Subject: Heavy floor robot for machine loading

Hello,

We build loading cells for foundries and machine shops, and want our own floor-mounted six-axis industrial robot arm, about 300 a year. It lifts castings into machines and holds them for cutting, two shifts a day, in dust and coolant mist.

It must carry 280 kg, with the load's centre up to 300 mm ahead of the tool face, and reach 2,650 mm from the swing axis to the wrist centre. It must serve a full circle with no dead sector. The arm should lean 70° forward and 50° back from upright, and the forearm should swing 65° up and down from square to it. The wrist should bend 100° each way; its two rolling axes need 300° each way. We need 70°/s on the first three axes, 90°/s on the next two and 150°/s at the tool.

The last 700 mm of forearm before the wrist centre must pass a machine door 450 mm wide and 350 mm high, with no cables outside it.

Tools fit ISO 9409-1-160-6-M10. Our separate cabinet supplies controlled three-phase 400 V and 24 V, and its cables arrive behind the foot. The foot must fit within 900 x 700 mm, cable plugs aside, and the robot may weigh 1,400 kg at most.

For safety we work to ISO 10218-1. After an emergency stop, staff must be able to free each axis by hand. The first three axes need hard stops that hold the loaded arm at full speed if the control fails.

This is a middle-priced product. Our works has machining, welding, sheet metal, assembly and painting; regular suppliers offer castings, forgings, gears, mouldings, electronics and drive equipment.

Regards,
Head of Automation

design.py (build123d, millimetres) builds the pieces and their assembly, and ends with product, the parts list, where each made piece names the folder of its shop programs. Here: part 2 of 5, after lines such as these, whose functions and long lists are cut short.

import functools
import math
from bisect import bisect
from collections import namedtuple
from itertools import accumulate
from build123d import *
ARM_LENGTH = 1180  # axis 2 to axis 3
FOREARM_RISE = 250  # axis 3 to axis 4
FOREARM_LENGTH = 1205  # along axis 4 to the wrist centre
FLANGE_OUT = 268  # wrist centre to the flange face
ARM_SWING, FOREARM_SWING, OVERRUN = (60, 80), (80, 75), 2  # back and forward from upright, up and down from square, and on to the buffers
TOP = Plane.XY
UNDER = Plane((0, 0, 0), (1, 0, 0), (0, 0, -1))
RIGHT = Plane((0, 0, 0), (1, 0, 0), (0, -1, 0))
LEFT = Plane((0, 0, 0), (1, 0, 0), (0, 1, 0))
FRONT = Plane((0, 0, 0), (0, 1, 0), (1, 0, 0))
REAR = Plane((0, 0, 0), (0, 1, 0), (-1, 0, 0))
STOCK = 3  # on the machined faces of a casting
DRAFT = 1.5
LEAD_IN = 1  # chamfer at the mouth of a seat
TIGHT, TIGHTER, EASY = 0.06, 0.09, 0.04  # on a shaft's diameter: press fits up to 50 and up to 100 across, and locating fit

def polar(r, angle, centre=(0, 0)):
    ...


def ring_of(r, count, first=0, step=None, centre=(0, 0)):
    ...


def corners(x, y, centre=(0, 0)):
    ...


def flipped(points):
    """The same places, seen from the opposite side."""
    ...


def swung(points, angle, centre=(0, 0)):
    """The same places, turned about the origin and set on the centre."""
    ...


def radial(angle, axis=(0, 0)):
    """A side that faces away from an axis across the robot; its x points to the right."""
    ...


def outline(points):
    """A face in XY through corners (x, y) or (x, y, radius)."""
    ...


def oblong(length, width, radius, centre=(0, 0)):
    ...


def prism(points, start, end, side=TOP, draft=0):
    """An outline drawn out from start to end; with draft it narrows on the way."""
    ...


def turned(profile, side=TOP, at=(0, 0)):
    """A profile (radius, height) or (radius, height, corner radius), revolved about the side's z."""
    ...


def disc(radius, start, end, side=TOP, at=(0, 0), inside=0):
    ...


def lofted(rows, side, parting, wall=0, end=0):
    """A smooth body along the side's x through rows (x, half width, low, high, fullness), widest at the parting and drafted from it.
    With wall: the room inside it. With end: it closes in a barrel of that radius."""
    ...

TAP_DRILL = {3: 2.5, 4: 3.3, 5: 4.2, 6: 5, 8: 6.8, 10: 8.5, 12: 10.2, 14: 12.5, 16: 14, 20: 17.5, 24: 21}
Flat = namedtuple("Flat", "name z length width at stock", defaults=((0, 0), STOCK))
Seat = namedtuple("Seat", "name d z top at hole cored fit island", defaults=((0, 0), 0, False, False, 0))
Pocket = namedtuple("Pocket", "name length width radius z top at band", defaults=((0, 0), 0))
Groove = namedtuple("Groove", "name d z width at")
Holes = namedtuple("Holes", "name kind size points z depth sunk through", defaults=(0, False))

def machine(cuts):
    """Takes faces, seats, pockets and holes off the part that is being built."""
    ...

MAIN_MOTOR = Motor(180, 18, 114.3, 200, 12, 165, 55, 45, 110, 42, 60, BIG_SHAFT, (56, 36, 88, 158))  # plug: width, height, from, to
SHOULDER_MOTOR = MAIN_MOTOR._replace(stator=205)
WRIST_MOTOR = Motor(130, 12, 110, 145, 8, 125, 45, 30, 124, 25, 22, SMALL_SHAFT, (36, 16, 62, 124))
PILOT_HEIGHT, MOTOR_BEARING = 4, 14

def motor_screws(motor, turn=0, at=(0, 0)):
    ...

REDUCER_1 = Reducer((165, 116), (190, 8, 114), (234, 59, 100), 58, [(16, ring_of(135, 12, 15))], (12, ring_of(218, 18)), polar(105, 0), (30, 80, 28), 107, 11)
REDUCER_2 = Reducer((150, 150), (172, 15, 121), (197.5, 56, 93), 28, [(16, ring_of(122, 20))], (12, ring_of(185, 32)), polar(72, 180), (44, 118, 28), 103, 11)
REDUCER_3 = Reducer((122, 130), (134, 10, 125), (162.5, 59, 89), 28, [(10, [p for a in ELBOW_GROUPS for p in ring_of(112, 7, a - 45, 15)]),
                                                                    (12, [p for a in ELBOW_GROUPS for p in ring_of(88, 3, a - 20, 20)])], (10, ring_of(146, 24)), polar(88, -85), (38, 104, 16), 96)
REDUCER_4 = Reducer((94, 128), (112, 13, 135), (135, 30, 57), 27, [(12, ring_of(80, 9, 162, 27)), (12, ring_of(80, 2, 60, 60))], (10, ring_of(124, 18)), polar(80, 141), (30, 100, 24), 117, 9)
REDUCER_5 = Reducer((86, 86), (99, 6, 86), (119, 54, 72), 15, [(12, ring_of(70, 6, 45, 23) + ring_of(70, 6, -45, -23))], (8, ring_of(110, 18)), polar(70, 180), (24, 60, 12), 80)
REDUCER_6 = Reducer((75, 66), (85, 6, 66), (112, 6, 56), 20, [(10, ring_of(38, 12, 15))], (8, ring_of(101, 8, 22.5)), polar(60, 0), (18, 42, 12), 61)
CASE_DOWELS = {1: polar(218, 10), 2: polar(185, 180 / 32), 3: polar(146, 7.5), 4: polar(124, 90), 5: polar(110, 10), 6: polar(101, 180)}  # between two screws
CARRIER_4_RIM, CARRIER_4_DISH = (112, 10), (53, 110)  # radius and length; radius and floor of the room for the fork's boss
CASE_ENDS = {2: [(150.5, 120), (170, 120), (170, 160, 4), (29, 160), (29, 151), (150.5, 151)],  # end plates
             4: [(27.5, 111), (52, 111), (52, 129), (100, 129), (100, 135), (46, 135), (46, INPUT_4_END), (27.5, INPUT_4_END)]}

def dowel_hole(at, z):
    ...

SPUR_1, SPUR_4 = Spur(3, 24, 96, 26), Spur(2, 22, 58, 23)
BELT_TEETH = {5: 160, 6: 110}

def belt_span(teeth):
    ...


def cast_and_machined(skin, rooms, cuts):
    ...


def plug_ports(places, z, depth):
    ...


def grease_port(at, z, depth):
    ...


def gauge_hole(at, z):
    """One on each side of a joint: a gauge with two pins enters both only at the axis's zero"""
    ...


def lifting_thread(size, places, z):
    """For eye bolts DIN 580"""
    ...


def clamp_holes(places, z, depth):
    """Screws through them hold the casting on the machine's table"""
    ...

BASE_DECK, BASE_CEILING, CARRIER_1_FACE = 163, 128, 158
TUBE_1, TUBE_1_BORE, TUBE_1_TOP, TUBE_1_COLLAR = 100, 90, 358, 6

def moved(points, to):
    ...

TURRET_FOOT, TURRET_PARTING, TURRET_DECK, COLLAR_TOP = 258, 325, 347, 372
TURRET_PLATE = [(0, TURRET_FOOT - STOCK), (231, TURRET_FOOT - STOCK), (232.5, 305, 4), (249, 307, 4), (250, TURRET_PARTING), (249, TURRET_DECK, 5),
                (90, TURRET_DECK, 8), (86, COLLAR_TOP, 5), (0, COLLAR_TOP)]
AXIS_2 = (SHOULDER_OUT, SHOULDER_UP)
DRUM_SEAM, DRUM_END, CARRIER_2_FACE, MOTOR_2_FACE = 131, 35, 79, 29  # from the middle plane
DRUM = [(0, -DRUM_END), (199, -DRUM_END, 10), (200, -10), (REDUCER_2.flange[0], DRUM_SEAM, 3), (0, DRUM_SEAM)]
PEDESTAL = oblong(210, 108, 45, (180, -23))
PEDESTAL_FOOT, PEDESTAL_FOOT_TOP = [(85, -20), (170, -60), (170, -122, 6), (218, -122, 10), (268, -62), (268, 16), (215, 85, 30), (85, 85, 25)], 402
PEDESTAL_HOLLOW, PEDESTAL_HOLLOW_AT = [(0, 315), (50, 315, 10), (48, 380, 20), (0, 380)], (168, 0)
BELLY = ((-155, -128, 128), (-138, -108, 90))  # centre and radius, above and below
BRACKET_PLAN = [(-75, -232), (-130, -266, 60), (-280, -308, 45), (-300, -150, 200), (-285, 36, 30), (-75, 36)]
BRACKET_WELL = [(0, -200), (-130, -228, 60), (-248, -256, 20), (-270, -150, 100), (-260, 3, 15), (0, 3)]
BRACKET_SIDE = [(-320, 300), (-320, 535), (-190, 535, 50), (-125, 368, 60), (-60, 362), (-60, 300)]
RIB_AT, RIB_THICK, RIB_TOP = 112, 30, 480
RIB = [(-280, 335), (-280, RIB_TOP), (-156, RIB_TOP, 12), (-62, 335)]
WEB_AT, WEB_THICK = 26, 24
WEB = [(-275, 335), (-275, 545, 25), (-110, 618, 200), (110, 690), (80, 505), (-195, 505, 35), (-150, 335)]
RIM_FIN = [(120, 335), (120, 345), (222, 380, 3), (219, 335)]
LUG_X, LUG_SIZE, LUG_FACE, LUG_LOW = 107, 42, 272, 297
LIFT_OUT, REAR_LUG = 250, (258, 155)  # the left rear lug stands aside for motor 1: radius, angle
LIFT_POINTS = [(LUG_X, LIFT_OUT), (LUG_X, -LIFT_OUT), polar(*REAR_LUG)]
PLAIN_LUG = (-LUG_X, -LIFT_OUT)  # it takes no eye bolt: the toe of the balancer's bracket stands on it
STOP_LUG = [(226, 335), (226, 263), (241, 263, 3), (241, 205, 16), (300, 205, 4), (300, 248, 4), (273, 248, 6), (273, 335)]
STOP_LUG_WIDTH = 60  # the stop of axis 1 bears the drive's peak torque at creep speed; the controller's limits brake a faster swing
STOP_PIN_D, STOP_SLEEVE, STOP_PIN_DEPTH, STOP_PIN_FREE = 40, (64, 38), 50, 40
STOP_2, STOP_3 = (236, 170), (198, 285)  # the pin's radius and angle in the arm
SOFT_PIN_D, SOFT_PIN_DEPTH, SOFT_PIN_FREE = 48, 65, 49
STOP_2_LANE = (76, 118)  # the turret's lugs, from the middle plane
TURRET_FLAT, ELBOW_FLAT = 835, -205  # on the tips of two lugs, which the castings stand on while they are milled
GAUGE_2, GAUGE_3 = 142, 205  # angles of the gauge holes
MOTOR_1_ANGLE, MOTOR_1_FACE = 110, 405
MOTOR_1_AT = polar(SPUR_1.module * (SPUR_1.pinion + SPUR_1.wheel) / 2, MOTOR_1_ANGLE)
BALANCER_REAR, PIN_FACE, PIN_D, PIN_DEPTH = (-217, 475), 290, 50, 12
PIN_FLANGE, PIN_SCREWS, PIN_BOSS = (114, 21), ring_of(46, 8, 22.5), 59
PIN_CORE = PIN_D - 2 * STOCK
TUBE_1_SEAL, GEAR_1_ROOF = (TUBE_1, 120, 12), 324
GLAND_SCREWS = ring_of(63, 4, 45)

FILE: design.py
TURRET_PLUGS, AXIS_2_PLUG = [(60, -140), (100, 130)], (101, 16)  # for grease
LUG_HOLES = clamp_holes([*LIFT_POINTS, (-250, -22), (-215, -135), (-190, -185), (-160, -185)], TURRET_DECK + 3, 90)
DRUM_CLAMP_HOLES = clamp_holes(ring_of(161, 8, -40, 32, AXIS_2), CARRIER_2_FACE + 5, 60)  # none lies over the pedestal


def stop_lug(axis, angle, way, foot, tip, thick, gap=STOP_SLEEVE[0] / 2):
    """A lug that the sleeve meets when its pin has come round to that angle; foot, tip: radii; thick: at the foot and at the tip."""
    return swung([(foot, way * gap), (tip, way * gap, 3), (tip, way * (gap + thick[1]), 8), (foot, way * (gap + thick[0]))], angle, axis)


@functools.cache
def turret_skin():
    with BuildPart() as bracket:  # carries the balancer's rear pivot
        add(prism(BRACKET_PLAN, TURRET_PARTING, 560, draft=1.1))
        add(prism(BRACKET_WELL, TURRET_DECK + 3, 570, draft=-1.1), mode=Mode.SUBTRACT)
        add(prism(BRACKET_SIDE, -50, 330, RIGHT), mode=Mode.INTERSECT)
    with BuildPart() as fin:  # raised rim under the arm's disc
        add(turned([(234, 335), (248, 335), (247, 385), (236, 385)]))
        add(prism(RIM_FIN, 100, 260, RIGHT), mode=Mode.INTERSECT)
    with BuildPart() as skin:
        add(turned(TURRET_PLATE))
        for (x, y, radius), z in zip(BELLY, (TURRET_PARTING, TURRET_FOOT + 4)):
            with BuildSketch(TOP.offset(z)), Locations((x, y)):
                Circle(radius)
        loft()
        add([bracket.part, fin.part])
        add(turned(DRUM, RIGHT, AXIS_2))
        add(prism(PEDESTAL, 316, 520, draft=DRAFT))
        add(prism(PEDESTAL_FOOT, TURRET_PARTING, PEDESTAL_FOOT_TOP, draft=DRAFT))
        add(prism(RIB, RIB_AT, RIB_AT - RIB_THICK, RIGHT))
        add(prism(WEB, -WEB_AT, WEB_THICK - WEB_AT, RIGHT))
        add(prism(STOP_LUG, -STOP_LUG_WIDTH / 2, STOP_LUG_WIDTH / 2, RIGHT))
        add(turned([(0, 232), (PIN_BOSS + 1, 232), (PIN_BOSS, PIN_FACE + STOCK, 1), (0, PIN_FACE + STOCK)], RIGHT, BALANCER_REAR))
        for swing, way, tip in ((ARM_SWING[0], 1, 286), (ARM_SWING[1], -1, 262)):  # the lower one stands on the deck
            add(prism(stop_lug(AXIS_2, STOP_2[1] + way * (swing + OVERRUN), way, 160, tip, (86, 24)), *STOP_2_LANE, RIGHT))
        add(prism(corners(400, 200), TURRET_FLAT, TURRET_FLAT + 20), mode=Mode.SUBTRACT)
        add(prism(oblong(186, 186, 20, (math.hypot(*MOTOR_1_AT), 0)), TURRET_PARTING, MOTOR_1_FACE + STOCK, draft=DRAFT), rotation=(0, 0, MOTOR_1_ANGLE))
        plans = [oblong(LUG_SIZE, 70, 4, (x, math.copysign(LUG_FACE - 35, y))) for x, y in (*LIFT_POINTS, PLAIN_LUG) if abs(x) == LUG_X]  # lugs for the lifting gear
        for plan in (*plans, swung(oblong(70, LUG_SIZE, 4, (REAR_LUG[0] - 13, 0)), REAR_LUG[1])):
            for z in (TURRET_DECK + 2, LUG_LOW):
                add(prism(plan, TURRET_PARTING, z, draft=DRAFT))
    return skin.part


@functools.cache
def turret_rooms():
    with BuildPart() as gears:
        add(turned([(0, TURRET_FOOT - 9), (187, TURRET_FOOT - 9), (187, GEAR_1_ROOF, 12), (53, GEAR_1_ROOF), (53, COLLAR_TOP + 5), (0, COLLAR_TOP + 5)]))
        add(turned([(0, 275), (26, 275), (42, 289), (43, 330), (50, MOTOR_1_FACE + 8), (0, MOTOR_1_FACE + 8)], TOP, MOTOR_1_AT))
        add(turned(PEDESTAL_HOLLOW, TOP, PEDESTAL_HOLLOW_AT))
    with BuildPart() as hollow:  # of the belly
        add(turned([(0, 300), (82, 300, 10), (102, 355), (0, 355)], TOP, BELLY[0][:2]))
        add(turned([(0, 290), (209, 290), (205, 360), (0, 360)]), mode=Mode.SUBTRACT)
        add(prism(corners(200, 70, (-200, 66 - RIB_AT)), 290, 360, draft=2), mode=Mode.SUBTRACT)
    drum = turned([(0, -DRUM_END - 5), (178, -DRUM_END - 5), (176, MOTOR_2_FACE - STOCK, 16), (50, MOTOR_2_FACE - STOCK), (50, CARRIER_2_FACE + 5),
                   (178, CARRIER_2_FACE + 5, 10), (180, DRUM_SEAM + 5), (0, DRUM_SEAM + 5)], RIGHT, AXIS_2)
    return [gears.part, hollow.part, drum, disc(PIN_CORE / 2, 227, PIN_FACE + 8, RIGHT, BALANCER_REAR)]


def motor_seat(motor, z, at, turn=0, hole=100, depth=20):
    return [Seat("motor pilot", motor.pilot, z - PILOT_HEIGHT - 2, z, at, hole, fit=True), Holes("motor screws", "tap", motor.screw, motor_screws(motor, turn, at), z, depth)]


def pin_seat(at, top, hole=0):
    return [Seat("pin's seat", 2 * (PIN_BOSS + STOCK), PIN_FACE, top, at, hole, cored=True), Seat("pin bore", PIN_D, PIN_FACE - PIN_DEPTH - 2, PIN_FACE, at, hole, fit=True),
            Holes("pin screws", "tap", 10, moved(PIN_SCREWS, at), PIN_FACE, 22)]


AXIS_2_LEFT = flipped([AXIS_2])[0]
TURRET_CUTS = [
    (UNDER, [Seat("foot", 470, -TURRET_FOOT, STOCK - TURRET_FOOT, hole=374), Seat("case pilot", 2 * REDUCER_1.body[0], -TURRET_FOOT - 16, -TURRET_FOOT, hole=374, fit=True),
             Seat("seal bore", TUBE_1_SEAL[1], -GEAR_1_ROOF - 15, -GEAR_1_ROOF, hole=106, fit=True), Holes("case screws", "tap", *REDUCER_1.ring, -TURRET_FOOT, 24),
             dowel_hole(*flipped([CASE_DOWELS[1]]), -TURRET_FOOT)]),
    (TOP, [Seat("motor face", 250, MOTOR_1_FACE, MOTOR_1_FACE + STOCK, MOTOR_1_AT, 96), *motor_seat(MAIN_MOTOR, MOTOR_1_FACE, MOTOR_1_AT, MOTOR_1_ANGLE, 96),
           Holes("gland screws", "tap", 6, GLAND_SCREWS, COLLAR_TOP, 13), plug_ports(TURRET_PLUGS, TURRET_DECK, 24),
           lifting_thread(20, LIFT_POINTS, TURRET_DECK + 2)]),
    (RIGHT, [Seat("carrier pilot", 2 * REDUCER_2.carrier[0], CARRIER_2_FACE, CARRIER_2_FACE + 5, AXIS_2, 100, fit=True), *pin_seat(BALANCER_REAR, PIN_FACE + 18, PIN_CORE),
             Pocket("grease channel", 84, 12, 5, CARRIER_2_FACE - 3, CARRIER_2_FACE, (AXIS_2[0] + AXIS_2_PLUG[0] - 34, AXIS_2[1] + AXIS_2_PLUG[1])),
             dowel_hole(moved([REDUCER_2.dowel], AXIS_2)[0], CARRIER_2_FACE)]),
    (LEFT, [Pocket("gate pad", 64, 70, 10, LUG_FACE - 1, LUG_FACE + 16, (LUG_X, -TURRET_PARTING)),
            Seat("motor face", 284, -MOTOR_2_FACE, STOCK - MOTOR_2_FACE, AXIS_2_LEFT, 100), *motor_seat(SHOULDER_MOTOR, -MOTOR_2_FACE, AXIS_2_LEFT),
            plug_ports(flipped(moved([AXIS_2_PLUG], AXIS_2)), -MOTOR_2_FACE, CARRIER_2_FACE - MOTOR_2_FACE - 3),
            Holes("carrier bolts", "clear", 16, moved(flipped(REDUCER_2.bolts[0][1]), AXIS_2_LEFT), -MOTOR_2_FACE, CARRIER_2_FACE - MOTOR_2_FACE, 17, True), gauge_hole((0, -280), 232)]),
    (radial(GAUGE_2, AXIS_2), [gauge_hole((66, 0), 199)])]


def make_turret():
    return cast_and_machined(turret_skin(), turret_rooms(), TURRET_CUTS + [(TOP, [LUG_HOLES]), (RIGHT, [DRUM_CLAMP_HOLES])])


# ---------------------------------------------------------------- lower arm: z along it, y across the robot
ALONG_ARM = Plane((0, 0, 0), (0, 0, 1), (0, 1, 0))
ARM_PARTING, ARM_WALL = -215, 17
ARM_FACE, ARM_SEAM, CASE_2_SEAT, CARRIER_3_FACE = 311, 119, CARRIER_2_FACE + REDUCER_2.flange[2], 175  # from the middle plane
AXIS_3 = (0, ARM_LENGTH)
ARM_ROWS = [(30, 174, -304, -126, 7), (100, 153, -309, -134, 7), (180, 131, -345, -150, 6), (275, 112, -390, -168, 6), (365, 98, -408, -177, 6),
            (500, 84, -407, -182, 6), (660, 77, -398, -180, 6), (795, 80, -381, -170, 6), (930, 93, -361, -160, 6), (1023, 112, -346, -150, 6),
            (1110, 136, -329, -136, 6), (1170, 149, -314, -127, 6)]
SHOULDER_BACK, CASE_2_END = CASE_2_SEAT - STOCK, CARRIER_2_FACE + max(p[1] for p in CASE_ENDS[2])
# Toward its seam the disc swells by 16 to the flange of reducer 2, which is the smallest that bears this axis's torque
SHOULDER_DISC = [(0, SHOULDER_BACK), (REDUCER_2.flange[0], SHOULDER_BACK), (199, -ARM_PARTING), (183, ARM_FACE, 10), (0, ARM_FACE)]
FLANGE_2_ROOM = [(0, 100), (206, 100), (204, SHOULDER_BACK), (0, SHOULDER_BACK)]
ELBOW_DISC = [(0, ARM_SEAM), (153, ARM_SEAM, 6), (156, -ARM_PARTING), (152, 322, 20), (0, 322)]
BALANCER_WAY = [(-220, 290), (-75, 280), (-30, 215, 60), (40, 150, 90), (220, 112), (220, -60), (-220, -60)]  # the balancer sweeps over this
MOUTH = [(-62, 276, 8), (-38, 396, 26), (44, 392, 40), (58, 270, 100), (56, 140, 50), (-20, 126, 60), (-200, 150), (-200, 278)]
MOUTH_FLOOR = 240  # so deep that the conduit lies behind the balancer
MOUTH_RAMP = [(0, MOUTH_FLOOR - 5), (224, MOUTH_FLOOR - 5), (116, MOUTH_FLOOR + 55), (0, MOUTH_FLOOR + 55)]  # the floor rises over reducer 2
RECESS_FLOOR, RECESS_RADIUS, RECESS_TIP, RECESS_TIP_RADIUS = 220, 125, 1023, 44
FLUTE_ROWS = [(370, 55, -440, -399, 2), (500, 56, -440, -398, 2), (660, 62, -440, -389, 2), (795, 72, -440, -373, 2), (897, 80, -440, -358, 2)]
ARM_PADS = [(460, 413), (897, 372)]  # along the arm, and the pad's face
ARM_PAD, ARM_PAD_FOOT, ARM_PAD_HOLES = (88, 24), (92, 84), 32  # each pad bridges the flute, and runs out into it
ARM_STOP_LUG = [(70, 250, 6), (210, 110, 6), (220, 72, 6), (150, 50), (70, 50)]
STOP_EAR = swung([(170, -64), (STOP_2[0] + 42, -30, 34), (STOP_2[0] + 42, 30, 34), (170, 64)], STOP_2[1])
STOP_3_FACE, STOP_3_BOSS = 149, 36
STOP_PINS = [(polar(*STOP_2), SHOULDER_BACK, SOFT_PIN_D, SOFT_PIN_DEPTH), (polar(*STOP_3, AXIS_3), STOP_3_FACE, STOP_PIN_D - TIGHT, STOP_PIN_DEPTH)]  # place, face, bore, depth
STOP_PILOT, STOP_EAR_FACE = 28, 240
STOP_PILOTS = [Holes("pilot holes", "drill", STOP_PILOT, flipped([STOP_PINS[0][0]]), -SHOULDER_BACK, STOP_EAR_FACE - SHOULDER_BACK, through=True),  # a bent pin is driven out through it
               Holes("pilot holes", "drill", STOP_PILOT, flipped([STOP_PINS[1][0]]), STOCK - STOP_3_FACE, STOP_PIN_DEPTH + STOCK)]
CRANK = polar(140, 15.4)  # the balancer's front pivot
ARM_PLUG = (0, -120)
LOW_CLAMP_AT = (-22, 289)
ARM_CLAMPS = [(LOW_CLAMP_AT, MOUTH_FLOOR), ((0, 1038), RECESS_FLOOR)]
# A guide on a lug behind the mouth aims the conduit inward, so that its loop stays behind the balancer
GUIDE_AT, GUIDE_TILT, GUIDE_TURN, GUIDE_LUG = (-162, -231, 172), 15, -84, oblong(72, 40, 16, (-146, 172))
GUIDE_SIDE = Plane(GUIDE_AT, (*polar(1, -GUIDE_TILT), 0), (*polar(1, -90 - GUIDE_TILT), 0))
ARM_CLAMP_HOLES = [clamp_holes([(0, ARM_LENGTH - 18), (0, ARM_LENGTH + 18)], RECESS_FLOOR, 45), clamp_holes([(-60, 240)], MOUTH_FLOOR, 85), clamp_holes([(198, 97)], 6 - ARM_PARTING, 86)]


def teardrop(grow):
    big, small, span = RECESS_RADIUS + grow, RECESS_TIP_RADIUS + grow, ARM_LENGTH - RECESS_TIP
    angle = -math.degrees(math.asin((big - small) / span))
    (x0, z0), (x1, z1) = polar(big, angle, AXIS_3), polar(small, angle, (0, RECESS_TIP))
    with BuildSketch(mode=Mode.PRIVATE) as drop:
        with BuildLine():
            ThreePointArc((x0, z0), (0, ARM_LENGTH + big), (-x0, z0))
            Line((-x0, z0), (-x1, z1))
            ThreePointArc((-x1, z1), (0, RECESS_TIP - small), (x1, z1))
            Line((x1, z1), (x0, z0))
        make_face()
    return drop.sketch


@functools.cache
def arm_skin():
    with BuildPart() as lug:
        for face in (200, MOUTH_FLOOR + 5):
            add(prism(GUIDE_LUG, -ARM_PARTING, face, RIGHT, DRAFT))
        add(prism(corners(70, 30), 0, 40, GUIDE_SIDE), mode=Mode.SUBTRACT)
    with BuildPart() as skin:
        add(lofted(ARM_ROWS, ALONG_ARM, ARM_PARTING))
        add(prism(BALANCER_WAY, ARM_FACE - 1, 430, RIGHT, -DRAFT), mode=Mode.SUBTRACT)
        add(lofted(FLUTE_ROWS, ALONG_ARM, -425), mode=Mode.SUBTRACT)
        for face in (DRUM_SEAM + 4, 6 - ARM_PARTING):
            add(prism(ARM_STOP_LUG, -ARM_PARTING, face, RIGHT, DRAFT))
        add(turned(FLANGE_2_ROOM, RIGHT), mode=Mode.SUBTRACT)
        add([turned(SHOULDER_DISC, RIGHT), lug.part])
        add(turned(ELBOW_DISC, RIGHT, AXIS_3))
        for face in (SHOULDER_BACK, STOP_EAR_FACE):
            add(prism(STOP_EAR, -ARM_PARTING, face, RIGHT, DRAFT))
        add(turned([(0, STOP_3_FACE - STOCK), (STOP_3_BOSS, STOP_3_FACE - STOCK), (STOP_3_BOSS + 3, 170), (0, 170)], RIGHT, STOP_PINS[1][0]))
        add(turned([(0, 180), (PIN_BOSS - 18, 180), (PIN_BOSS + 2.5, -ARM_PARTING), (PIN_BOSS - 0.5, PIN_FACE + STOCK), (0, PIN_FACE + STOCK)], RIGHT, CRANK))  # boss of the balancer's pin
        add(turned([(0, PIN_FACE + STOCK), (PIN_BOSS, PIN_FACE + STOCK), (PIN_BOSS + 1, ARM_FACE + 15), (0, ARM_FACE + 15)], RIGHT, CRANK), mode=Mode.SUBTRACT)
        for z, face in ARM_PADS:
            loft([RIGHT.offset(face + STOCK) * outline(oblong(*ARM_PAD, 6, (0, z))), RIGHT.offset(face - 21) * outline(oblong(*ARM_PAD_FOOT, 24, (0, z)))])
    return skin.part


@functools.cache
def arm_rooms():
    with BuildPart() as tunnel:  # the harness runs through it
        add(lofted([(125, 146, -320, -139, 6), *ARM_ROWS[2:10]], ALONG_ARM, -240, ARM_WALL + 5))
        add(prism(corners(200, 130, (0, 200)), MOUTH_FLOOR - ARM_WALL - 2, 430, RIGHT), mode=Mode.SUBTRACT)
        add(turned([(0, 100), (222, 100), (222, 190, 10), (198, 212), (198, 240), (0, 240)], RIGHT), mode=Mode.SUBTRACT)
        add(prism(corners(200, 55, (0, 1000)), RECESS_FLOOR - ARM_WALL, RECESS_FLOOR + 8, RIGHT), mode=Mode.SUBTRACT)
        add(prism(corners(60, 55, (75, 1000)), STOP_3_FACE, RECESS_FLOOR, RIGHT), mode=Mode.SUBTRACT)  # round the stop pin
    with BuildPart() as recess:
        loft([RIGHT.offset(RECESS_FLOOR) * teardrop(0), RIGHT.offset(366) * teardrop(5)])
    with BuildPart() as shoulder:  # holds reducer 2
        bore, floor = REDUCER_2.body[0] - STOCK, CASE_2_END + 7
        add(turned([(0, SHOULDER_BACK - 5), (bore, SHOULDER_BACK - 5), (bore, floor, 2), (152, floor + 2), (146, ARM_FACE - 22, 15), (0, ARM_FACE - 22)], RIGHT))
        add(prism(corners(200, 50, (0, 155)), floor + 3, 320, RIGHT), mode=Mode.SUBTRACT)
        add(disc(PIN_BOSS + 8, floor + 5, 320, RIGHT, CRANK), mode=Mode.SUBTRACT)
    with BuildPart() as mouth:
        add(prism(MOUTH, MOUTH_FLOOR, 425, RIGHT, -DRAFT))
        add(turned(MOUTH_RAMP, RIGHT), mode=Mode.SUBTRACT)
    elbow = turned([(0, ARM_SEAM - 5), (139, ARM_SEAM - 5), (138, CARRIER_3_FACE - 5, 3), (66, CARRIER_3_FACE - 5), (64, CARRIER_3_FACE + 6, 4), (0, CARRIER_3_FACE + 6)], RIGHT, AXIS_3)
    return [tunnel.part, recess.part, mouth.part, shoulder.part, elbow]


AXIS_3_LEFT = flipped([AXIS_3])[0]
ARM_CUTS = [
    (LEFT, [Seat("case flange seat", 2 * REDUCER_2.flange[0] + 7, -CASE_2_SEAT, -SHOULDER_BACK, hole=2 * (REDUCER_2.body[0] - STOCK)),
            Seat("case pilot", 2 * REDUCER_2.body[0], -CASE_2_END - 4, -CASE_2_SEAT, hole=2 * (REDUCER_2.body[0] - STOCK), fit=True),  # bored past the reducer's end
            Seat("carrier pilot", 2 * REDUCER_3.carrier[0], -CARRIER_3_FACE, 5 - CARRIER_3_FACE, AXIS_3_LEFT, 128, fit=True),
            Seat("stop pin's boss", 2 * STOP_3_BOSS + 6, -STOP_3_FACE, STOCK - STOP_3_FACE, *flipped([STOP_PINS[1][0]]), STOP_PILOT),
            *(Seat("stop pin bore", bore, -face - depth, -face, *flipped([at]), STOP_PILOT, fit=True) for at, face, bore, depth in STOP_PINS),
            Holes("case screws", "tap", *REDUCER_2.ring, -CASE_2_SEAT, 27), dowel_hole(*flipped([CASE_DOWELS[2]]), -CASE_2_SEAT),
            dowel_hole(moved([REDUCER_3.dowel], AXIS_3_LEFT)[0], -CARRIER_3_FACE)]),
    (RIGHT, [*pin_seat(CRANK, ARM_FACE), plug_ports([ARM_PLUG], ARM_FACE, 28),
             *(Pocket("pad", ARM_PAD[0] + 12, ARM_PAD[1] + 16, 10, face, face + STOCK, (0, z)) for z, face in ARM_PADS),
             *(Holes("pad holes", "tap", 8, [(-ARM_PAD_HOLES, z), (ARM_PAD_HOLES, z)], face, 12) for z, face in ARM_PADS),
             *(Holes("conduit clamp", "tap", 8, [at], floor, 11) for at, floor in ARM_CLAMPS),
             *(Holes("carrier bolts", "clear", size, moved(flipped(places), AXIS_3), RECESS_FLOOR, RECESS_FLOOR - CARRIER_3_FACE, size + 1, True) for size, places in REDUCER_3.bolts)]),
    (TOP, [lifting_thread(16, [(0, -197)], ARM_LENGTH + 156)]), (radial(GAUGE_2), [gauge_hole((212, 0), 199)]), (radial(GAUGE_3, AXIS_3), [gauge_hole((195, 0), 156)]),
    (GUIDE_SIDE, [Holes("conduit guide", "tap", 8, [(0, 0)], 0, 11)])]


def make_lower_arm():
    return cast_and_machined(arm_skin(), arm_rooms(), ARM_CUTS + [(RIGHT, ARM_CLAMP_HOLES), (LEFT, STOP_PILOTS)])


# ---------------------------------------------------------------- elbow housing: x along axis 4
ELBOW, ELBOW_LEFT = (0, -FOREARM_RISE), (0, FOREARM_RISE)
ELBOW_SEAM, ELBOW_COLLAR, MOTOR_4_FACE, CARRIER_4_FACE, GEAR_4_FLOOR = 324, 245, 255, 315, 274
ELBOW_RADIUS, SCOOP_RADIUS, SCOOP_INSIDE = 150, 144, 130
CASE_3_SEAT, MOTOR_3_FACE, ELBOW_END = 86, 5, 70  # from the middle plane
ELBOW_BARREL = [(0, -170), (SCOOP_RADIUS, -170), (SCOOP_RADIUS, ELBOW_COLLAR - 6), (ELBOW_RADIUS, ELBOW_COLLAR, 6), (ELBOW_RADIUS, ELBOW_SEAM, 2), (0, ELBOW_SEAM)]
ELBOW_SIDE = [(340, 170), (288, 170), (85, 70, 400), (-55, 8, 150), (-132, -62, 120), (-158, -250), (340, -250)]
ELBOW_DRUM = [(0, -ELBOW_END), (159, -ELBOW_END, 10), (162, 0), (160, CASE_3_SEAT + STOCK), (0, CASE_3_SEAT + STOCK)]
ELBOW_NECK = [(-150, -235), (-125, -75), (236, -75), (236, -140), (172, -166, 45), (150, -262)]
RIB_HEIGHTS, RIB_RADIUS, RIB_SUNK = (60, 33, 5, -23), 11, 5.5
STOP_3_LUG = STOP_3_FACE - STOP_PIN_FREE  # the stop lugs end beside the sleeve, which leaves its pin room to bend
ARM_ROOM = 166  # the arm's elbow disc turns inside this radius
MOTOR_4_UP = SPUR_4.module * (SPUR_4.pinion + SPUR_4.wheel) / 2
TUBE_4, TUBE_4_BORE, TUBE_4_SEAL = 42, 38, (42, 55, 7)
SOCKET_AT, SOCKET_FACE, SOCKET_BORE = (165, -66), 151, 70  # where the conduit comes in
LEAD_HOLE, LEAD_BORE = (155, -68), 44  # for the leads of motor 3
COUPLER_POSTS, COUPLER_PAD = [(115, 17), (115, -17)], -108  # they hold the couplers of the wrist's leads
LIFT_BOSS = (36, 300, 160)  # on the collar: width, place, top
BOOT_GROOVE = (73, 13, 4)  # diameter, depth to its floor, width
ELBOW_PLUGS = plug_ports(ring_of(112, 2, 90, centre=ELBOW_LEFT), STOCK - MOTOR_3_FACE, 37)
ELBOW_CLAMP_HOLES = clamp_holes([*ring_of(122, 4, -28, 24), *ring_of(122, 4, 136, 24)], ELBOW_SEAM, 36)

@functools.cache
def elbow_skin():
    with BuildPart() as skin:
        add(turned(ELBOW_BARREL, FRONT))
        for z in RIB_HEIGHTS:  # cooling ribs
            for y in (way * math.sqrt((SCOOP_RADIUS - RIB_SUNK) ** 2 - z * z) for way in (-1, 1)):
                add(disc(RIB_RADIUS, -165, ELBOW_COLLAR + 6, FRONT, (y, z)))
        add(prism(ELBOW_SIDE, -170, 170, RIGHT), mode=Mode.INTERSECT)
        for depth in (80, -64):
            add(prism(ELBOW_NECK, 0, depth, RIGHT, DRAFT))
        gap = STOP_SLEEVE[0] / 2 - (STOP_3_LUG - STOP_SLEEVE[1]) * math.tan(math.radians(DRAFT))  # at the parting
        for swing, way in zip(FOREARM_SWING, (-1, 1)):
            add(prism(stop_lug(ELBOW, STOP_3[1] + way * (swing + OVERRUN), way, 115, 210, (72, 36), gap), 0, STOP_3_LUG, RIGHT, DRAFT))
        add(prism(corners(20, 80, (ELBOW_FLAT - 20, -FOREARM_RISE)), 0, STOP_3_FACE, RIGHT, -1.1), mode=Mode.SUBTRACT)
        for side in (RIGHT, LEFT):
            add(prism(oblong(LIFT_BOSS[0], 30, 5, (LIFT_BOSS[1], side.y_dir.Z * (LIFT_BOSS[2] - 15))), 0, LIFT_BOSS[0] / 2, side, DRAFT))
        add(turned([(0, 80), (46, 80), (43, SOCKET_FACE + STOCK, 2), (0, SOCKET_FACE + STOCK)], RIGHT, SOCKET_AT))
        add(turned([(0, CASE_3_SEAT + STOCK), (ARM_ROOM - 2, CASE_3_SEAT + STOCK), (ARM_ROOM + 1, 170), (0, 170)], RIGHT, ELBOW), mode=Mode.SUBTRACT)
        add(turned(ELBOW_DRUM, RIGHT, ELBOW))
        add(prism(oblong(64, 80, 6, (286, 0)), ELBOW_RADIUS + 2, 135, LEFT, -5))  # a flat that it lies on while it is milled
    return skin.part


@functools.cache
def elbow_rooms():
    wall = MOTOR_4_FACE - STOCK
    with BuildPart() as scoop:
        add(turned([(0, -180), (SCOOP_INSIDE, -180), (SCOOP_INSIDE, wall, 2), (0, wall)], FRONT))
        add(turned([(96, wall - 5), (SCOOP_INSIDE, wall - 5), (SCOOP_INSIDE, 290, 8), (98, 290, 8)], FRONT))  # lightens the front wall
        add(prism(corners(76, 80, (0, 90)), wall, 300, FRONT), mode=Mode.SUBTRACT)
        add(prism(oblong(152, 160, 10, (0, 90)), -175, wall, FRONT))
        add(turned([(0, -160), (ARM_ROOM - 8, -160), (ARM_ROOM - 8, 60), (ARM_ROOM + 12, 72), (ARM_ROOM + 14, 160), (0, 160)], RIGHT, ELBOW), mode=Mode.SUBTRACT)
        add(prism(oblong(36, 66, 10, (COUPLER_POSTS[0][0], 0)), -140, COUPLER_PAD, draft=5), mode=Mode.SUBTRACT)
        add(disc(SOCKET_BORE / 2 - STOCK, 60, SOCKET_FACE + 8, RIGHT, SOCKET_AT))
        add(disc(LEAD_BORE / 2, -150, -60, RIGHT, LEAD_HOLE))
    gears = turned([(0, GEAR_4_FLOOR - STOCK + 6), (61, GEAR_4_FLOOR - STOCK + 6), (61, CARRIER_4_FACE + STOCK), (CARRIER_4_RIM[0] - STOCK, CARRIER_4_FACE + STOCK),
                    (CARRIER_4_RIM[0] - STOCK, ELBOW_SEAM + 5), (0, ELBOW_SEAM + 5)], FRONT)
    drum = turned([(0, -ELBOW_END - 5), (138, -ELBOW_END - 5), (136, MOTOR_3_FACE - STOCK, 6), (50, MOTOR_3_FACE - STOCK), (50, 38), (131, 38, 5), (131, CASE_3_SEAT + 8),
                   (0, CASE_3_SEAT + 8)], RIGHT, ELBOW)
    return [scoop.part, gears, drum]


ELBOW_CUTS = [
    (RIGHT, [Seat("case flange seat", 326, CASE_3_SEAT, CASE_3_SEAT + STOCK, ELBOW, 262), Seat("case pilot", 2 * REDUCER_3.body[0], 47, CASE_3_SEAT, ELBOW, 262, fit=True),
             Seat("socket face", 92, SOCKET_FACE, SOCKET_FACE + STOCK, SOCKET_AT, 64), Seat("socket bore", SOCKET_BORE, SOCKET_FACE - 16, SOCKET_FACE, SOCKET_AT, 64, fit=True),
             Groove("boot's groove", BOOT_GROOVE[0], SOCKET_FACE - BOOT_GROOVE[1], BOOT_GROOVE[2], SOCKET_AT), Holes("case screws", "tap", 10, moved(REDUCER_3.ring[1], ELBOW), CASE_3_SEAT, 24),
             dowel_hole(*moved(flipped([CASE_DOWELS[3]]), ELBOW), CASE_3_SEAT)]),
    (LEFT, [Pocket("motor face", 186, 186, 16, -MOTOR_3_FACE, STOCK - MOTOR_3_FACE, ELBOW_LEFT, 70), *motor_seat(MAIN_MOTOR, -MOTOR_3_FACE, ELBOW_LEFT),
            gauge_hole((300, 0), ELBOW_RADIUS + 2)]),
    (FRONT, [Seat("carrier pilot", 2 * CARRIER_4_RIM[0], CARRIER_4_FACE, ELBOW_SEAM, hole=122, cored=True, fit=True), Seat("gear room", 128, GEAR_4_FLOOR, CARRIER_4_FACE, cored=True),
             Seat("pinion room", 52, MOTOR_4_FACE - 4, CARRIER_4_FACE, (0, MOTOR_4_UP)), Seat("tube's way", TUBE_4 + 3, MOTOR_4_FACE - 4, GEAR_4_FLOOR),
             Seat("seal bore", TUBE_4_SEAL[1], GEAR_4_FLOOR - 7.5, GEAR_4_FLOOR, hole=TUBE_4 + 3, fit=True), dowel_hole(REDUCER_4.dowel, CARRIER_4_FACE)]),
    (REAR, [Pocket("motor face", 136, 136, 10, -MOTOR_4_FACE, STOCK - MOTOR_4_FACE, (0, -MOTOR_4_UP)), *motor_seat(WRIST_MOTOR, -MOTOR_4_FACE, (0, -MOTOR_4_UP), 0, 52, 10),
            Holes("carrier bolts", "clear", 12, flipped(REDUCER_4.bolts[0][1]), STOCK - MOTOR_4_FACE, CARRIER_4_FACE - MOTOR_4_FACE + STOCK, STOCK, True),
            Holes("bolts under the motor", "clear", 12, flipped(REDUCER_4.bolts[1][1]), -MOTOR_4_FACE - PILOT_HEIGHT - 2, CARRIER_4_FACE - MOTOR_4_FACE - PILOT_HEIGHT - 2, 13, True),
            plug_ports([(-40, 28), (40, 28)], STOCK - MOTOR_4_FACE, GEAR_4_FLOOR - MOTOR_4_FACE + STOCK)]),
    (TOP, [lifting_thread(16, [(LIFT_BOSS[1], 0)], LIFT_BOSS[2]), Holes("coupler clamps", "tap", 8, COUPLER_POSTS, COUPLER_PAD, 11)]),
    (radial(GAUGE_3, ELBOW), [gauge_hole((30, 0), 162)])]


def make_elbow_housing():
    return cast_and_machined(elbow_skin(), elbow_rooms(), ELBOW_CUTS + [(LEFT, [ELBOW_PLUGS]), (FRONT, [ELBOW_CLAMP_HOLES])])


# ---------------------------------------------------------------- forearm tube: z along axis 4, from its rear face
TUBE_START, TUBE_END, TUBE_RADII = 327, 425, (149, 147)
TUBE_LENGTH, TUBE_SEAT = TUBE_END - TUBE_START, CARRIER_4_FACE + REDUCER_4.flange[2] - TUBE_START
TUBE_INSIDE = [(REDUCER_4.flange[0] + 4, 0), (REDUCER_4.flange[0] + 3, LEAD_IN), (REDUCER_4.flange[0] + 3, TUBE_SEAT), (REDUCER_4.body[0] + LEAD_IN, TUBE_SEAT),
               (REDUCER_4.body[0], TUBE_SEAT + LEAD_IN), (REDUCER_4.body[0], TUBE_LENGTH)]
TUBE_CUTS = [(TOP, [Holes("case screws", "clear", *REDUCER_4.ring, TUBE_LENGTH, TUBE_LENGTH - TUBE_SEAT, through=True), dowel_hole(CASE_DOWELS[4], TUBE_LENGTH)]),
             (UNDER, [dowel_hole(*flipped([CASE_DOWELS[4]]), -TUBE_SEAT)])]


def make_forearm_tube():
    with BuildPart() as tube:
        add(turned([*TUBE_INSIDE, (TUBE_RADII[1], TUBE_LENGTH), (TUBE_RADII[0], 0)]))
        machine(TUBE_CUTS)
    return tube.part


# ---------------------------------------------------------------- wrist fork: x along axis 4
FORK_ROWS = [(TUBE_END - STOCK, 147, -147, 147, 2), (455, 144.5, -146, 146, 2.05), (520, 128, -132, 132, 2.5), (580, 116, -123, 123, 3.2), (660, 110, -121, 121, 4),
             (800, 106, -121, 121, 4.5), (1030, 102, -121, 121, 5), (1130, 108, -121, 121, 5), (FOREARM_LENGTH, 114, -121, 121, 5)]
AXIS_5 = (FOREARM_LENGTH, 0)
BELT_SIDES, SIDE_OUT = {5: LEFT, 6: RIGHT}, {5: 20, 6: 0}  # reducer 5 lies in the left tine, and its belt stands further out
COVER_SEAT, COVER_HEIGHT, COVER_WALL = 125, 38, {5: 7.5, 6: 6}
FOAM, SPACER = 3, (9, 5.3, 2)  # spacers round the screws leave a foam gasket two thirds of its thickness
COVER_REAR, COVER_RIM, COVER_WAIST = 605, (100, 104), 7000  # radii at the rear and the front, and of the waist between them
CROWN_REAR, CROWN = 680, (58, 66)
RIM_NOSE, CROWN_NOSE, NOSE_BLEND = {5: 127, 6: 0}, {5: 88, 6: 0}, 150  # the left tine and its cover swell round reducer 5, where the right ones are slimmer
COVER_SCREWS = [(x, z) for x in (620, 786, 940, 1090) for z in (-86, 86)]
FORK_GAP, FORK_THROAT, FORK_WALL, FORK_ROOM = 70, 990, (455, 472), (172, 24)  # the room's width and corner radius
TINE_ROOT = 20  # radius between tine and throat
TUBE_4_BOSS, CASE_4_END = (437, 460), CARRIER_4_FACE + REDUCER_4.body[2]  # the boss holds the cable tube, and stands into the reducer's dished end
FORK_PADS, FORK_PAD_TOP = (640, 905), 119
FORK_FLAT, TINE_FLAT = 145.5, FOREARM_LENGTH + RIM_NOSE[5] + 0.5
TROUGH_FLOOR, PLATE_SEAT, CASE_5_SEAT = 103, 100, 96
PLATE_SEATS = {axis: PLATE_SEAT + out for axis, out in SIDE_OUT.items()}
MOTOR_AT = {axis: FOREARM_LENGTH - belt_span(teeth) for axis, teeth in BELT_TEETH.items()}
PLATE, PLATE_SCREWS, PLATE_SLIDE = (192, 146, 10), corners(82, 56), 3
ECCENTRIC_D, ECCENTRIC_THROW = 36, 4  # it pushes the motor's plate back to tension the belt
ECCENTRIC_AT = {axis: (x + (PLATE[0] + ECCENTRIC_D) / 2, 0) for axis, x in MOTOR_AT.items()}
COIL_CLAMP_AT, COIL_LINER = (612, 14), (524, 598, 2)  # the liner: from, to, thickness
THROAT_PLATE, THROAT_WINDOW, THROAT_SCREWS = (98, 156), (84, 124), corners(40, 69)
SUPPORT_BEARING, SUPPORT_AT, CIRCLIP = (100, 140, 20), 74, (144, 4, 11)  # 6920 and DIN 472
SUPPORT_SHOULDER, SUPPORT_CORE = 132, 124
FORK_CLAMP_HOLES = {axis: clamp_holes([(556, -24), (556, 24), *moved(PLATE_SCREWS, (MOTOR_AT[other], 0))], TROUGH_FLOOR, 22)._replace(size=TAP_DRILL[8]) for axis, other in ((5, 6), (6, 5))}
FORK_PLUGS = plug_ports(corners(42, 48), -FORK_WALL[0], FORK_WALL[1] - FORK_WALL[0])  # clamping holes, plugged afterwards


def cover_outline(grow=0, nose=0, rear=COVER_REAR, radii=COVER_RIM):
    """Two round ends, joined by a shallow waist. nose: the radius that the front end swells to."""
    (back, front), span = radii, FOREARM_LENGTH - rear
    along = (span ** 2 + (COVER_WAIST + back) ** 2 - (COVER_WAIST + front) ** 2) / 2 / span
    centre = Vector(rear + along, math.sqrt((COVER_WAIST + back) ** 2 - along ** 2))
    a, b, c = (centre + (Vector(x, 0) - centre).normalized() * (COVER_WAIST - grow) for x in (rear, rear + span / 2, FOREARM_LENGTH))
    with BuildSketch(mode=Mode.PRIVATE) as shape:
        with BuildLine():
            ThreePointArc(a, (rear - back - grow, 0), (a.X, -a.Y))
            ThreePointArc((a.X, -a.Y), (b.X, -b.Y), (c.X, -c.Y))
            ThreePointArc((c.X, -c.Y), (FOREARM_LENGTH + front + grow, 0), c)
            ThreePointArc(c, b, a)
        make_face()
        if nose:
            with Locations(AXIS_5):
                Circle(nose + grow)
            fillet([v for v in shape.vertices() if rear + span / 2 < v.X < FOREARM_LENGTH and abs(v.Y) > 1], NOSE_BLEND - grow)
    return shape.sketch


@functools.cache
def fork_skin():
    with BuildPart() as skin:
        add(lofted(FORK_ROWS, RIGHT, 0, end=FORK_ROWS[-1][1]))
        for axis, side in BELT_SIDES.items():  # seats of the covers, and flats that it lies on while it is milled
            add(prism(corners(60, 60, (TUBE_END, 0)), FORK_FLAT, 160, side), mode=Mode.SUBTRACT)
            loft([side.offset(30) * cover_outline(3, RIM_NOSE[axis]), side.offset(COVER_SEAT + STOCK) * cover_outline(1, RIM_NOSE[axis])])
        add(prism(corners(20, 80, (TINE_FLAT + 20, 0)), 0, 140, LEFT, -1.1), mode=Mode.SUBTRACT)
        for x in FORK_PADS:  # pads for a tool's valves
            add(prism(oblong(70, 44, 8, (x, 0)), FORK_PAD_TOP, 95, draft=-6))
    return skin.part


@functools.cache
def fork_rooms():
    with BuildPart() as room:
        for side in (RIGHT, LEFT):
            add(prism(oblong(750, 150, 70, (905, 0)), TROUGH_FLOOR, 140, side))
        for plan in (oblong(PLATE[0] + 16, 160, 8, (MOTOR_AT[5], 0)), oblong(52, 48, 16, ECCENTRIC_AT[5])):  # raised seat of motor 5's plate
            add(prism(plan, TROUGH_FLOOR - 1, PLATE_SEATS[5] + STOCK, LEFT), mode=Mode.SUBTRACT)
        add(turned([(0, TUBE_4_BOSS[1]), (30, TUBE_4_BOSS[1]), (44, FORK_WALL[1]), (114, FORK_WALL[1], 8), (84, 522), (0, 522)], FRONT))
        add(prism(oblong(FORK_ROOM[0], *FORK_ROOM), 480, FORK_THROAT - 16, FRONT))
        add(prism(oblong(*THROAT_WINDOW, 12), 960, FORK_THROAT + 10, FRONT))
        add(prism([(FORK_THROAT, -FORK_GAP, TINE_ROOT), (FORK_THROAT + 350, -FORK_GAP, 6), (FORK_THROAT + 350, FORK_GAP, 6), (FORK_THROAT, FORK_GAP, TINE_ROOT)], -135, 135))
        for axis, side in BELT_SIDES.items():
            add(prism(oblong(140, 138, 12, (MOTOR_AT[axis], 0)), -110, 130, side))
            add(prism(oblong(58, 46, 8, (MOTOR_AT[axis] + 56, 0)), -109, 129, side))  # passes the motor's plug
        pilot, recess = REDUCER_5.body[0] - STOCK, REDUCER_5.flange[0] + 1.5 - STOCK
        add(turned([(0, 60), (pilot, 60), (pilot, CASE_5_SEAT + STOCK), (recess, CASE_5_SEAT + STOCK), (recess, 139), (0, 139)], LEFT, AXIS_5))
        add(disc(SUPPORT_CORE / 2, 60, 120, RIGHT, AXIS_5))
    back = turned([(0, -TUBE_END + 8), (109, -TUBE_END + 8), (109, -FORK_WALL[0], 2), (40, -FORK_WALL[0], 3), (38, -TUBE_4_BOSS[0], 2), (0, -TUBE_4_BOSS[0])], REAR)
    return [room.part, back]


def fork_side(axis):
    at, seat = (MOTOR_AT[axis], 0), PLATE_SEATS[axis]
    return [Pocket("cover's nest", 216, 214, 105, COVER_SEAT + STOCK, 136, (COVER_REAR + 6, 0), 30),
            Pocket("cover seat", 812, 214, 105, COVER_SEAT, COVER_SEAT + STOCK, (COVER_REAR + 304, 0), 40),
            Pocket("plate seat", PLATE[0] + 8, 150, 10, seat, seat + STOCK, at, 36), Pocket("eccentric's seat", 56, 52, 10, seat, seat + STOCK, ECCENTRIC_AT[axis]),
            Holes("cover screws", "tap", 5, COVER_SCREWS, COVER_SEAT, 11), Holes("plate screws", "tap", 8, moved(PLATE_SCREWS, at), seat, seat + 1 - FORK_ROOM[0] / 2, through=True),
            Holes("eccentric screws", "tap", 8, [ECCENTRIC_AT[axis]], seat, 17)]


FORK_CUTS = [
    (LEFT, [*fork_side(5), Seat("cover seat's nose", 2 * RIM_NOSE[5] + 18, COVER_SEAT, COVER_SEAT + STOCK, AXIS_5, 210),
            Seat("case flange seat", 2 * REDUCER_5.flange[0] + 3, CASE_5_SEAT, COVER_SEAT, AXIS_5, 2 * (REDUCER_5.body[0] - STOCK), cored=True),
            Seat("case pilot", 2 * REDUCER_5.body[0], FORK_GAP - 1, CASE_5_SEAT, AXIS_5, 2 * (REDUCER_5.body[0] - STOCK), fit=True),
            Holes("case screws", "tap", 8, moved(REDUCER_5.ring[1], AXIS_5), CASE_5_SEAT, CASE_5_SEAT - FORK_GAP, through=True),
            dowel_hole(*moved([CASE_DOWELS[5]], AXIS_5), CASE_5_SEAT), gauge_hole((440, 0), FORK_FLAT)]),
    (RIGHT, [*fork_side(6), Seat("bearing bore", SUPPORT_BEARING[1], SUPPORT_AT, TROUGH_FLOOR, AXIS_5, SUPPORT_CORE, fit=True),
             Seat("bearing's shoulder", SUPPORT_SHOULDER, FORK_GAP - 1, SUPPORT_AT, AXIS_5, SUPPORT_CORE),
             Groove("circlip groove", CIRCLIP[0], SUPPORT_AT + SUPPORT_BEARING[2], CIRCLIP[1] + 0.15, AXIS_5)]),
    (REAR, [Seat("rear face", 304, -TUBE_END, STOCK - TUBE_END, hole=218), Seat("case pilot", 2 * REDUCER_4.body[0], -CASE_4_END - 2, -TUBE_END, hole=218, fit=True, island=170),
            Seat("tube's shoulder", TUBE_4 + 11, -TUBE_4_BOSS[0] - STOCK, -TUBE_4_BOSS[0]), Seat("tube bore", TUBE_4, -TUBE_4_BOSS[1] - 1, -TUBE_4_BOSS[0] - STOCK, fit=True),
            Holes("case screws", "tap", *REDUCER_4.ring, -TUBE_END, 23), dowel_hole(*flipped([CASE_DOWELS[4]]), -TUBE_END)])]
FORK_JIG = [(REAR, [FORK_PLUGS]), (FRONT, [Holes("throat screws", "tap", 5, THROAT_SCREWS, FORK_THROAT, 9)]),
            (TOP, [Holes("pad holes", "tap", 8, [(x + way * 22, 0) for x in FORK_PADS for way in (-1, 1)], FORK_PAD_TOP, 12), lifting_thread(12, [(FORK_PADS[1], 0)], FORK_PAD_TOP),
                   Holes("coil clamp", "tap", 8, [COIL_CLAMP_AT], FORK_PAD_TOP, FORK_PAD_TOP - FORK_ROOM[0] / 2, through=True), gauge_hole((FOREARM_LENGTH, 82), RIM_NOSE[5] + 2)])]


def make_wrist_fork():
    return cast_and_machined(fork_skin(), fork_rooms(), FORK_CUTS + FORK_JIG + [(side, [FORK_CLAMP_HOLES[axis]]) for axis, side in BELT_SIDES.items()])


def make_coil_liner():
    """A strip laid round the room's walls, on which the spiral cords slide."""
    (width, radius), (start, end, thick) = FORK_ROOM, COIL_LINER
    with BuildPart() as liner:
        with BuildSketch(FRONT.offset(start)):
            RectangleRounded(width, width, radius)
            RectangleRounded(width - 2 * thick, width - 2 * thick, radius - thick, mode=Mode.SUBTRACT)
        extrude(amount=end - start)
    return liner.part


# ---------------------------------------------------------------- covers of the belts of axes 5 and 6: each lies on z = 0
COVER_SCREW_SEAT = 7


def cover_cuts(axis):
    top = COVER_HEIGHT + SIDE_OUT[axis] - 11
    nose = [Seat("rim of the nose", 2 * RIM_NOSE[axis] + 18, 0, STOCK, AXIS_5, 210)] if RIM_NOSE[axis] else []
    return [(UNDER, [Pocket("rim", 830, 230, 110, 0, STOCK, (COVER_REAR + 302, 0), 44), *nose]),
            (TOP, [Holes("screws", "clear", 5, COVER_SCREWS, top, top, top - COVER_SCREW_SEAT, True)])]


@functools.cache
def cover_body(axis, wall=0):
    """With wall: the room inside."""
    with BuildPart(mode=Mode.PRIVATE) as body:
        loft([TOP.offset(-STOCK - wall) * cover_outline(0.3 - wall, RIM_NOSE[axis]), TOP.offset(11 - wall / 2) * cover_outline(-1 - wall, RIM_NOSE[axis]),
              TOP.offset(COVER_HEIGHT + SIDE_OUT[axis] - 0.8 * wall) * cover_outline(-wall / 2, CROWN_NOSE[axis], CROWN_REAR, CROWN)], ruled=True)
        fillet(body.edges().group_by(Axis.Z)[-1], 22 - wall)
        fillet([e for e in body.edges() if abs(e.bounding_box().min.Z - 11 + wall / 2) < 0.1 and e.bounding_box().size.Z < 0.1], 9 - wall)
    return body.part


@functools.cache
def cover_rooms(axis):
    with BuildPart() as room:
        add(cover_body(axis, COVER_WALL[axis]))
        for x, y in COVER_SCREWS:  # screw bosses
            add(prism(oblong(17, 40, 8, (x, y + math.copysign(12, y))), -12, 35 + SIDE_OUT[axis], draft=-2), mode=Mode.SUBTRACT)
    return [room.part]


def make_cover(axis):
    return cast_and_machined(cover_body(axis), cover_rooms(axis), cover_cuts(axis))


def make_cover_gasket(axis):
    with BuildPart() as gasket:
        with BuildSketch():
            add(cover_outline(0, RIM_NOSE[axis]))
            add(cover_outline(-7, RIM_NOSE[axis]), mode=Mode.SUBTRACT)
            with Locations(*((x, y + math.copysign(0.5, y)) for x, y in COVER_SCREWS)):
                Circle(8.5)
            with Locations(*COVER_SCREWS):
                Circle(SPACER[0] / 2, mode=Mode.SUBTRACT)
        extrude(amount=FOAM)
    return gasket.part


# ---------------------------------------------------------------- tilt housing: the origin is the wrist centre
TILT_HALF, TILT_HUB, TILT_FACE, CARRIER_5_FACE, CARRIER_6_FACE = 66, 92, 184, 42, 240
PILOT_6_FLOOR = TILT_FACE - 12
TILT_HEAD = [(0, 20), (84, 20), (98, 114, 200), (111, 158, 30), (111, TILT_FACE + STOCK), (0, TILT_FACE + STOCK)]
TINE_REACH = {5: 136, 6: 130}  # the tines sweep so far from the wrist centre
CARTRIDGE_SPIGOT, CARTRIDGE_SCREWS, HAND_SEAT = 68, ring_of(41, 6, 30), 112  # reducer 6's grease room begins at the hand cartridge's seat
TILT_JIG = [(UNDER, [plug_ports([(0, 0)], TILT_HUB, 60)]), (radial(125), grease_port((0, 0), TILT_HUB, 55)),  # the mitre gears' room is filled at one port and vented at the other
            (TOP, [*grease_port((163, 0), 110.5, 60), gauge_hole((0, 0), TILT_HUB)]), (LEFT, grease_port((163, 0), 110.5, 60))]  # and so is reducer 6's
TILT_HOLES = Holes("clamping holes", "drill", 6, [(88, -63), (88, 63)], TILT_HALF, TILT_HALF + 1, through=True)  # behind the tines


@functools.cache
def tilt_skin():
    floor, recess = CARRIER_5_FACE + 4, REDUCER_5.body[0] + 3
    with BuildPart() as skin:
        add(turned(TILT_HEAD, FRONT))
        for axis, side in BELT_SIDES.items():
            x = TINE_REACH[axis]
            relief = prism([(-130, -130), (-130, 130), (x + 70, 130), (x, 10), (x, -10), (x + 70, -130)], TILT_HALF - 1, 130, side, -DRAFT)
            add(relief.fillet(4, relief.edges().group_by(Axis((0, 0, 0), side.z_dir))[0]), mode=Mode.SUBTRACT)
        add(turned([(0, floor), (recess, floor, 1), (recess + 1, TILT_HALF + 5), (0, TILT_HALF + 5)], LEFT), mode=Mode.SUBTRACT)  # round reducer 5
        add(turned([(0, -TILT_HALF - STOCK), (TILT_HUB - 2, -TILT_HALF - STOCK, 5), (TILT_HUB, 0), (TILT_HUB - 1.2, floor), (0, floor)], LEFT))
    return skin.part


@functools.cache
def tilt_rooms():
    with BuildPart() as room:
        add(turned([(0, -36), (35, -36, 10), (35, 46), (31, 47), (31, HAND_SEAT + STOCK), (55, HAND_SEAT + STOCK), (56, PILOT_6_FLOOR + STOCK), (82, PILOT_6_FLOOR + STOCK), (82, TILT_FACE + 8), (0, TILT_FACE + 8)], FRONT))
        add(turned([(0, 10), (34.5, 10), (34.5, 46), (31, 47), (31, TILT_HALF + 8), (0, TILT_HALF + 8)], RIGHT))
    return [room.part]


def cartridge_seat(d, z):
    return [Seat("cartridge seat", d, z, z + STOCK, hole=62), Seat("cartridge bore", CARTRIDGE_SPIGOT, 46, z, hole=62, fit=True), Holes("cartridge screws", "tap", 6, CARTRIDGE_SCREWS, z, 12)]


TILT_CUTS = [
    (FRONT, [Flat("case face", TILT_FACE, 226, 226), Seat("case pilot", 2 * REDUCER_6.body[0], PILOT_6_FLOOR, TILT_FACE, hole=112, cored=True, fit=True),
             *cartridge_seat(108, HAND_SEAT), Holes("case screws", "tap", *REDUCER_6.ring, TILT_FACE, 17), dowel_hole(*flipped([CASE_DOWELS[6]]), TILT_FACE)]),
    (RIGHT, cartridge_seat(186, TILT_HALF)),
    (LEFT, [Seat("carrier pilot", 2 * REDUCER_5.carrier[0], CARRIER_5_FACE, CARRIER_5_FACE + 4, fit=True),
            Holes("carrier bolts", "tap", *REDUCER_5.bolts[0], CARRIER_5_FACE, 20), dowel_hole(REDUCER_5.dowel, CARRIER_5_FACE)])]


def make_tilt_housing():
    return cast_and_machined(tilt_skin(), tilt_rooms(), TILT_CUTS + TILT_JIG + [(RIGHT, [TILT_HOLES]), (LEFT, [TILT_HOLES])])


# ---------------------------------------------------------------- turned pieces: outlines (radius, z), from the low end up
def chamfered(points, first=0.5, last=0.5):
    """An outline with both ends broken; a negative size widens a bore's mouth."""
    (r0, z0), (r1, z1) = points[0], points[-1]
    return [*([(r0 - first, z0), (r0, z0 + abs(first))] if first else [(r0, z0)]), *points[1:-1], *([(r1, z1 - abs(last)), (r1 - last, z1)] if last else [(r1, z1)])]


def turned_piece(outside, inside=None, cuts=()):
    with BuildPart(mode=Mode.PRIVATE) as piece:
        add(turned([*outside, *(inside[::-1] if inside else [(0, outside[-1][1]), (0, outside[0][1])])]))
        machine(cuts)
    return piece.part


def cable_tube(d, bore, collar, seat, length):
    """z = 0 is the collar's face; the seat is pressed in, and a lip seal runs on the rest."""
    r = d / 2
    return (chamfered([(collar / 2, -TUBE_1_COLLAR), (collar / 2, 0), (r + TIGHTER / 2, 0), (r + TIGHTER / 2, seat), (r - 0.05, seat + 1), (r - 0.05, length)], 0.5, 2),
            chamfered([(bore / 2, -TUBE_1_COLLAR), (bore / 2, length)], -1, -1))


CABLE_TUBE_1 = cable_tube(TUBE_1, TUBE_1_BORE, 106, CARRIER_1_FACE - BASE_CEILING - 2, TUBE_1_TOP - BASE_CEILING)
TUBE_4_COLLAR, TUBE_4_START, TUBE_4_RADIUS = TUBE_4_BOSS[0] + STOCK, 258, TUBE_4 / 2
TUBE_4_LENGTH = TUBE_4_COLLAR - TUBE_4_START
CABLE_TUBE_4 = (chamfered([(TUBE_4_RADIUS + TIGHT / 2, TUBE_4_COLLAR - TUBE_4_BOSS[1]), (TUBE_4_RADIUS + TIGHT / 2, 0), (TUBE_4_RADIUS + 2.5, 0), (TUBE_4_RADIUS + 2.5, 5), (TUBE_4_RADIUS - 0.05, 5),
                           (TUBE_4_RADIUS - 0.05, TUBE_4_LENGTH)], 0.8, 1),
                chamfered([(TUBE_4_BORE / 2, TUBE_4_COLLAR - TUBE_4_BOSS[1]), (TUBE_4_BORE / 2, TUBE_4_LENGTH)], -0.5, -0.5))


def make_cable_tube_1():
    return turned_piece(*CABLE_TUBE_1)


def make_cable_tube_4():
    return turned_piece(*CABLE_TUBE_4)


def make_liner(bore, length, wall):
    """Keeps twisting leads off a cable tube. Its flange lies on z = 0, and a barb holds it at the far end."""
    r, inside = bore / 2 + 0.2, bore / 2 - wall
    return turned([(inside, -length - 3), (r - 0.5, -length - 3), (r + 1, -length - 0.2), (r, -length - 0.2), (r, 0), (r + 2.5, 0), (r + 2.5, 1.5), (inside, 1.5)])


# The tool flange's face is z = 0. It is to ISO 9409-1-160-6-M10, with five more threads between those six.
FLANGE_D, FLANGE_THICK, FLANGE_CENTRING, FLANGE_CIRCLE = 200, 32, (100, 8), 160
FLANGE_BACK, FLANGE_RIM = 180, 24  # diameter behind the rim, and the rim's thickness: it clears the heads of reducer 6's case screws
FRICTION_SHIM = 0.1
FLANGE_SEAT = CARRIER_6_FACE + FRICTION_SHIM - FLANGE_OUT
FLANGE_OUTSIDE = chamfered([(FLANGE_BACK / 2, -FLANGE_THICK), (FLANGE_BACK / 2, -FLANGE_RIM), (FLANGE_D / 2, -FLANGE_RIM), (FLANGE_D / 2, 0)], 1, 1.5)
FLANGE_BORE, FLANGE_WELL = 30, (96, 19)
FLANGE_PILOT = chamfered([(REDUCER_6.carrier[0], -FLANGE_THICK), (REDUCER_6.carrier[0], FLANGE_SEAT), (FLANGE_BORE / 2, FLANGE_SEAT)], -LEAD_IN, 0)
FLANGE_RECESS = chamfered([(FLANGE_BORE / 2, -FLANGE_WELL[1]), (FLANGE_WELL[0] / 2, -FLANGE_WELL[1]), (FLANGE_WELL[0] / 2, -FLANGE_CENTRING[1]),
                           (FLANGE_CENTRING[0] / 2, -FLANGE_CENTRING[1]), (FLANGE_CENTRING[0] / 2, 0)], 0, -LEAD_IN)
FLANGE_CUTS = [(TOP, [Holes("carrier bolts", "clear", *REDUCER_6.bolts[0], -FLANGE_WELL[1], -FLANGE_SEAT - FLANGE_WELL[1], through=True),
                      Holes("tool screws", "tap", 10, ring_of(FLANGE_CIRCLE / 2, 11, 120, 30), 0, 16), dowel_hole(polar(FLANGE_CIRCLE / 2, 90), 0)]),
               (UNDER, [dowel_hole(REDUCER_6.dowel, -FLANGE_SEAT)])]
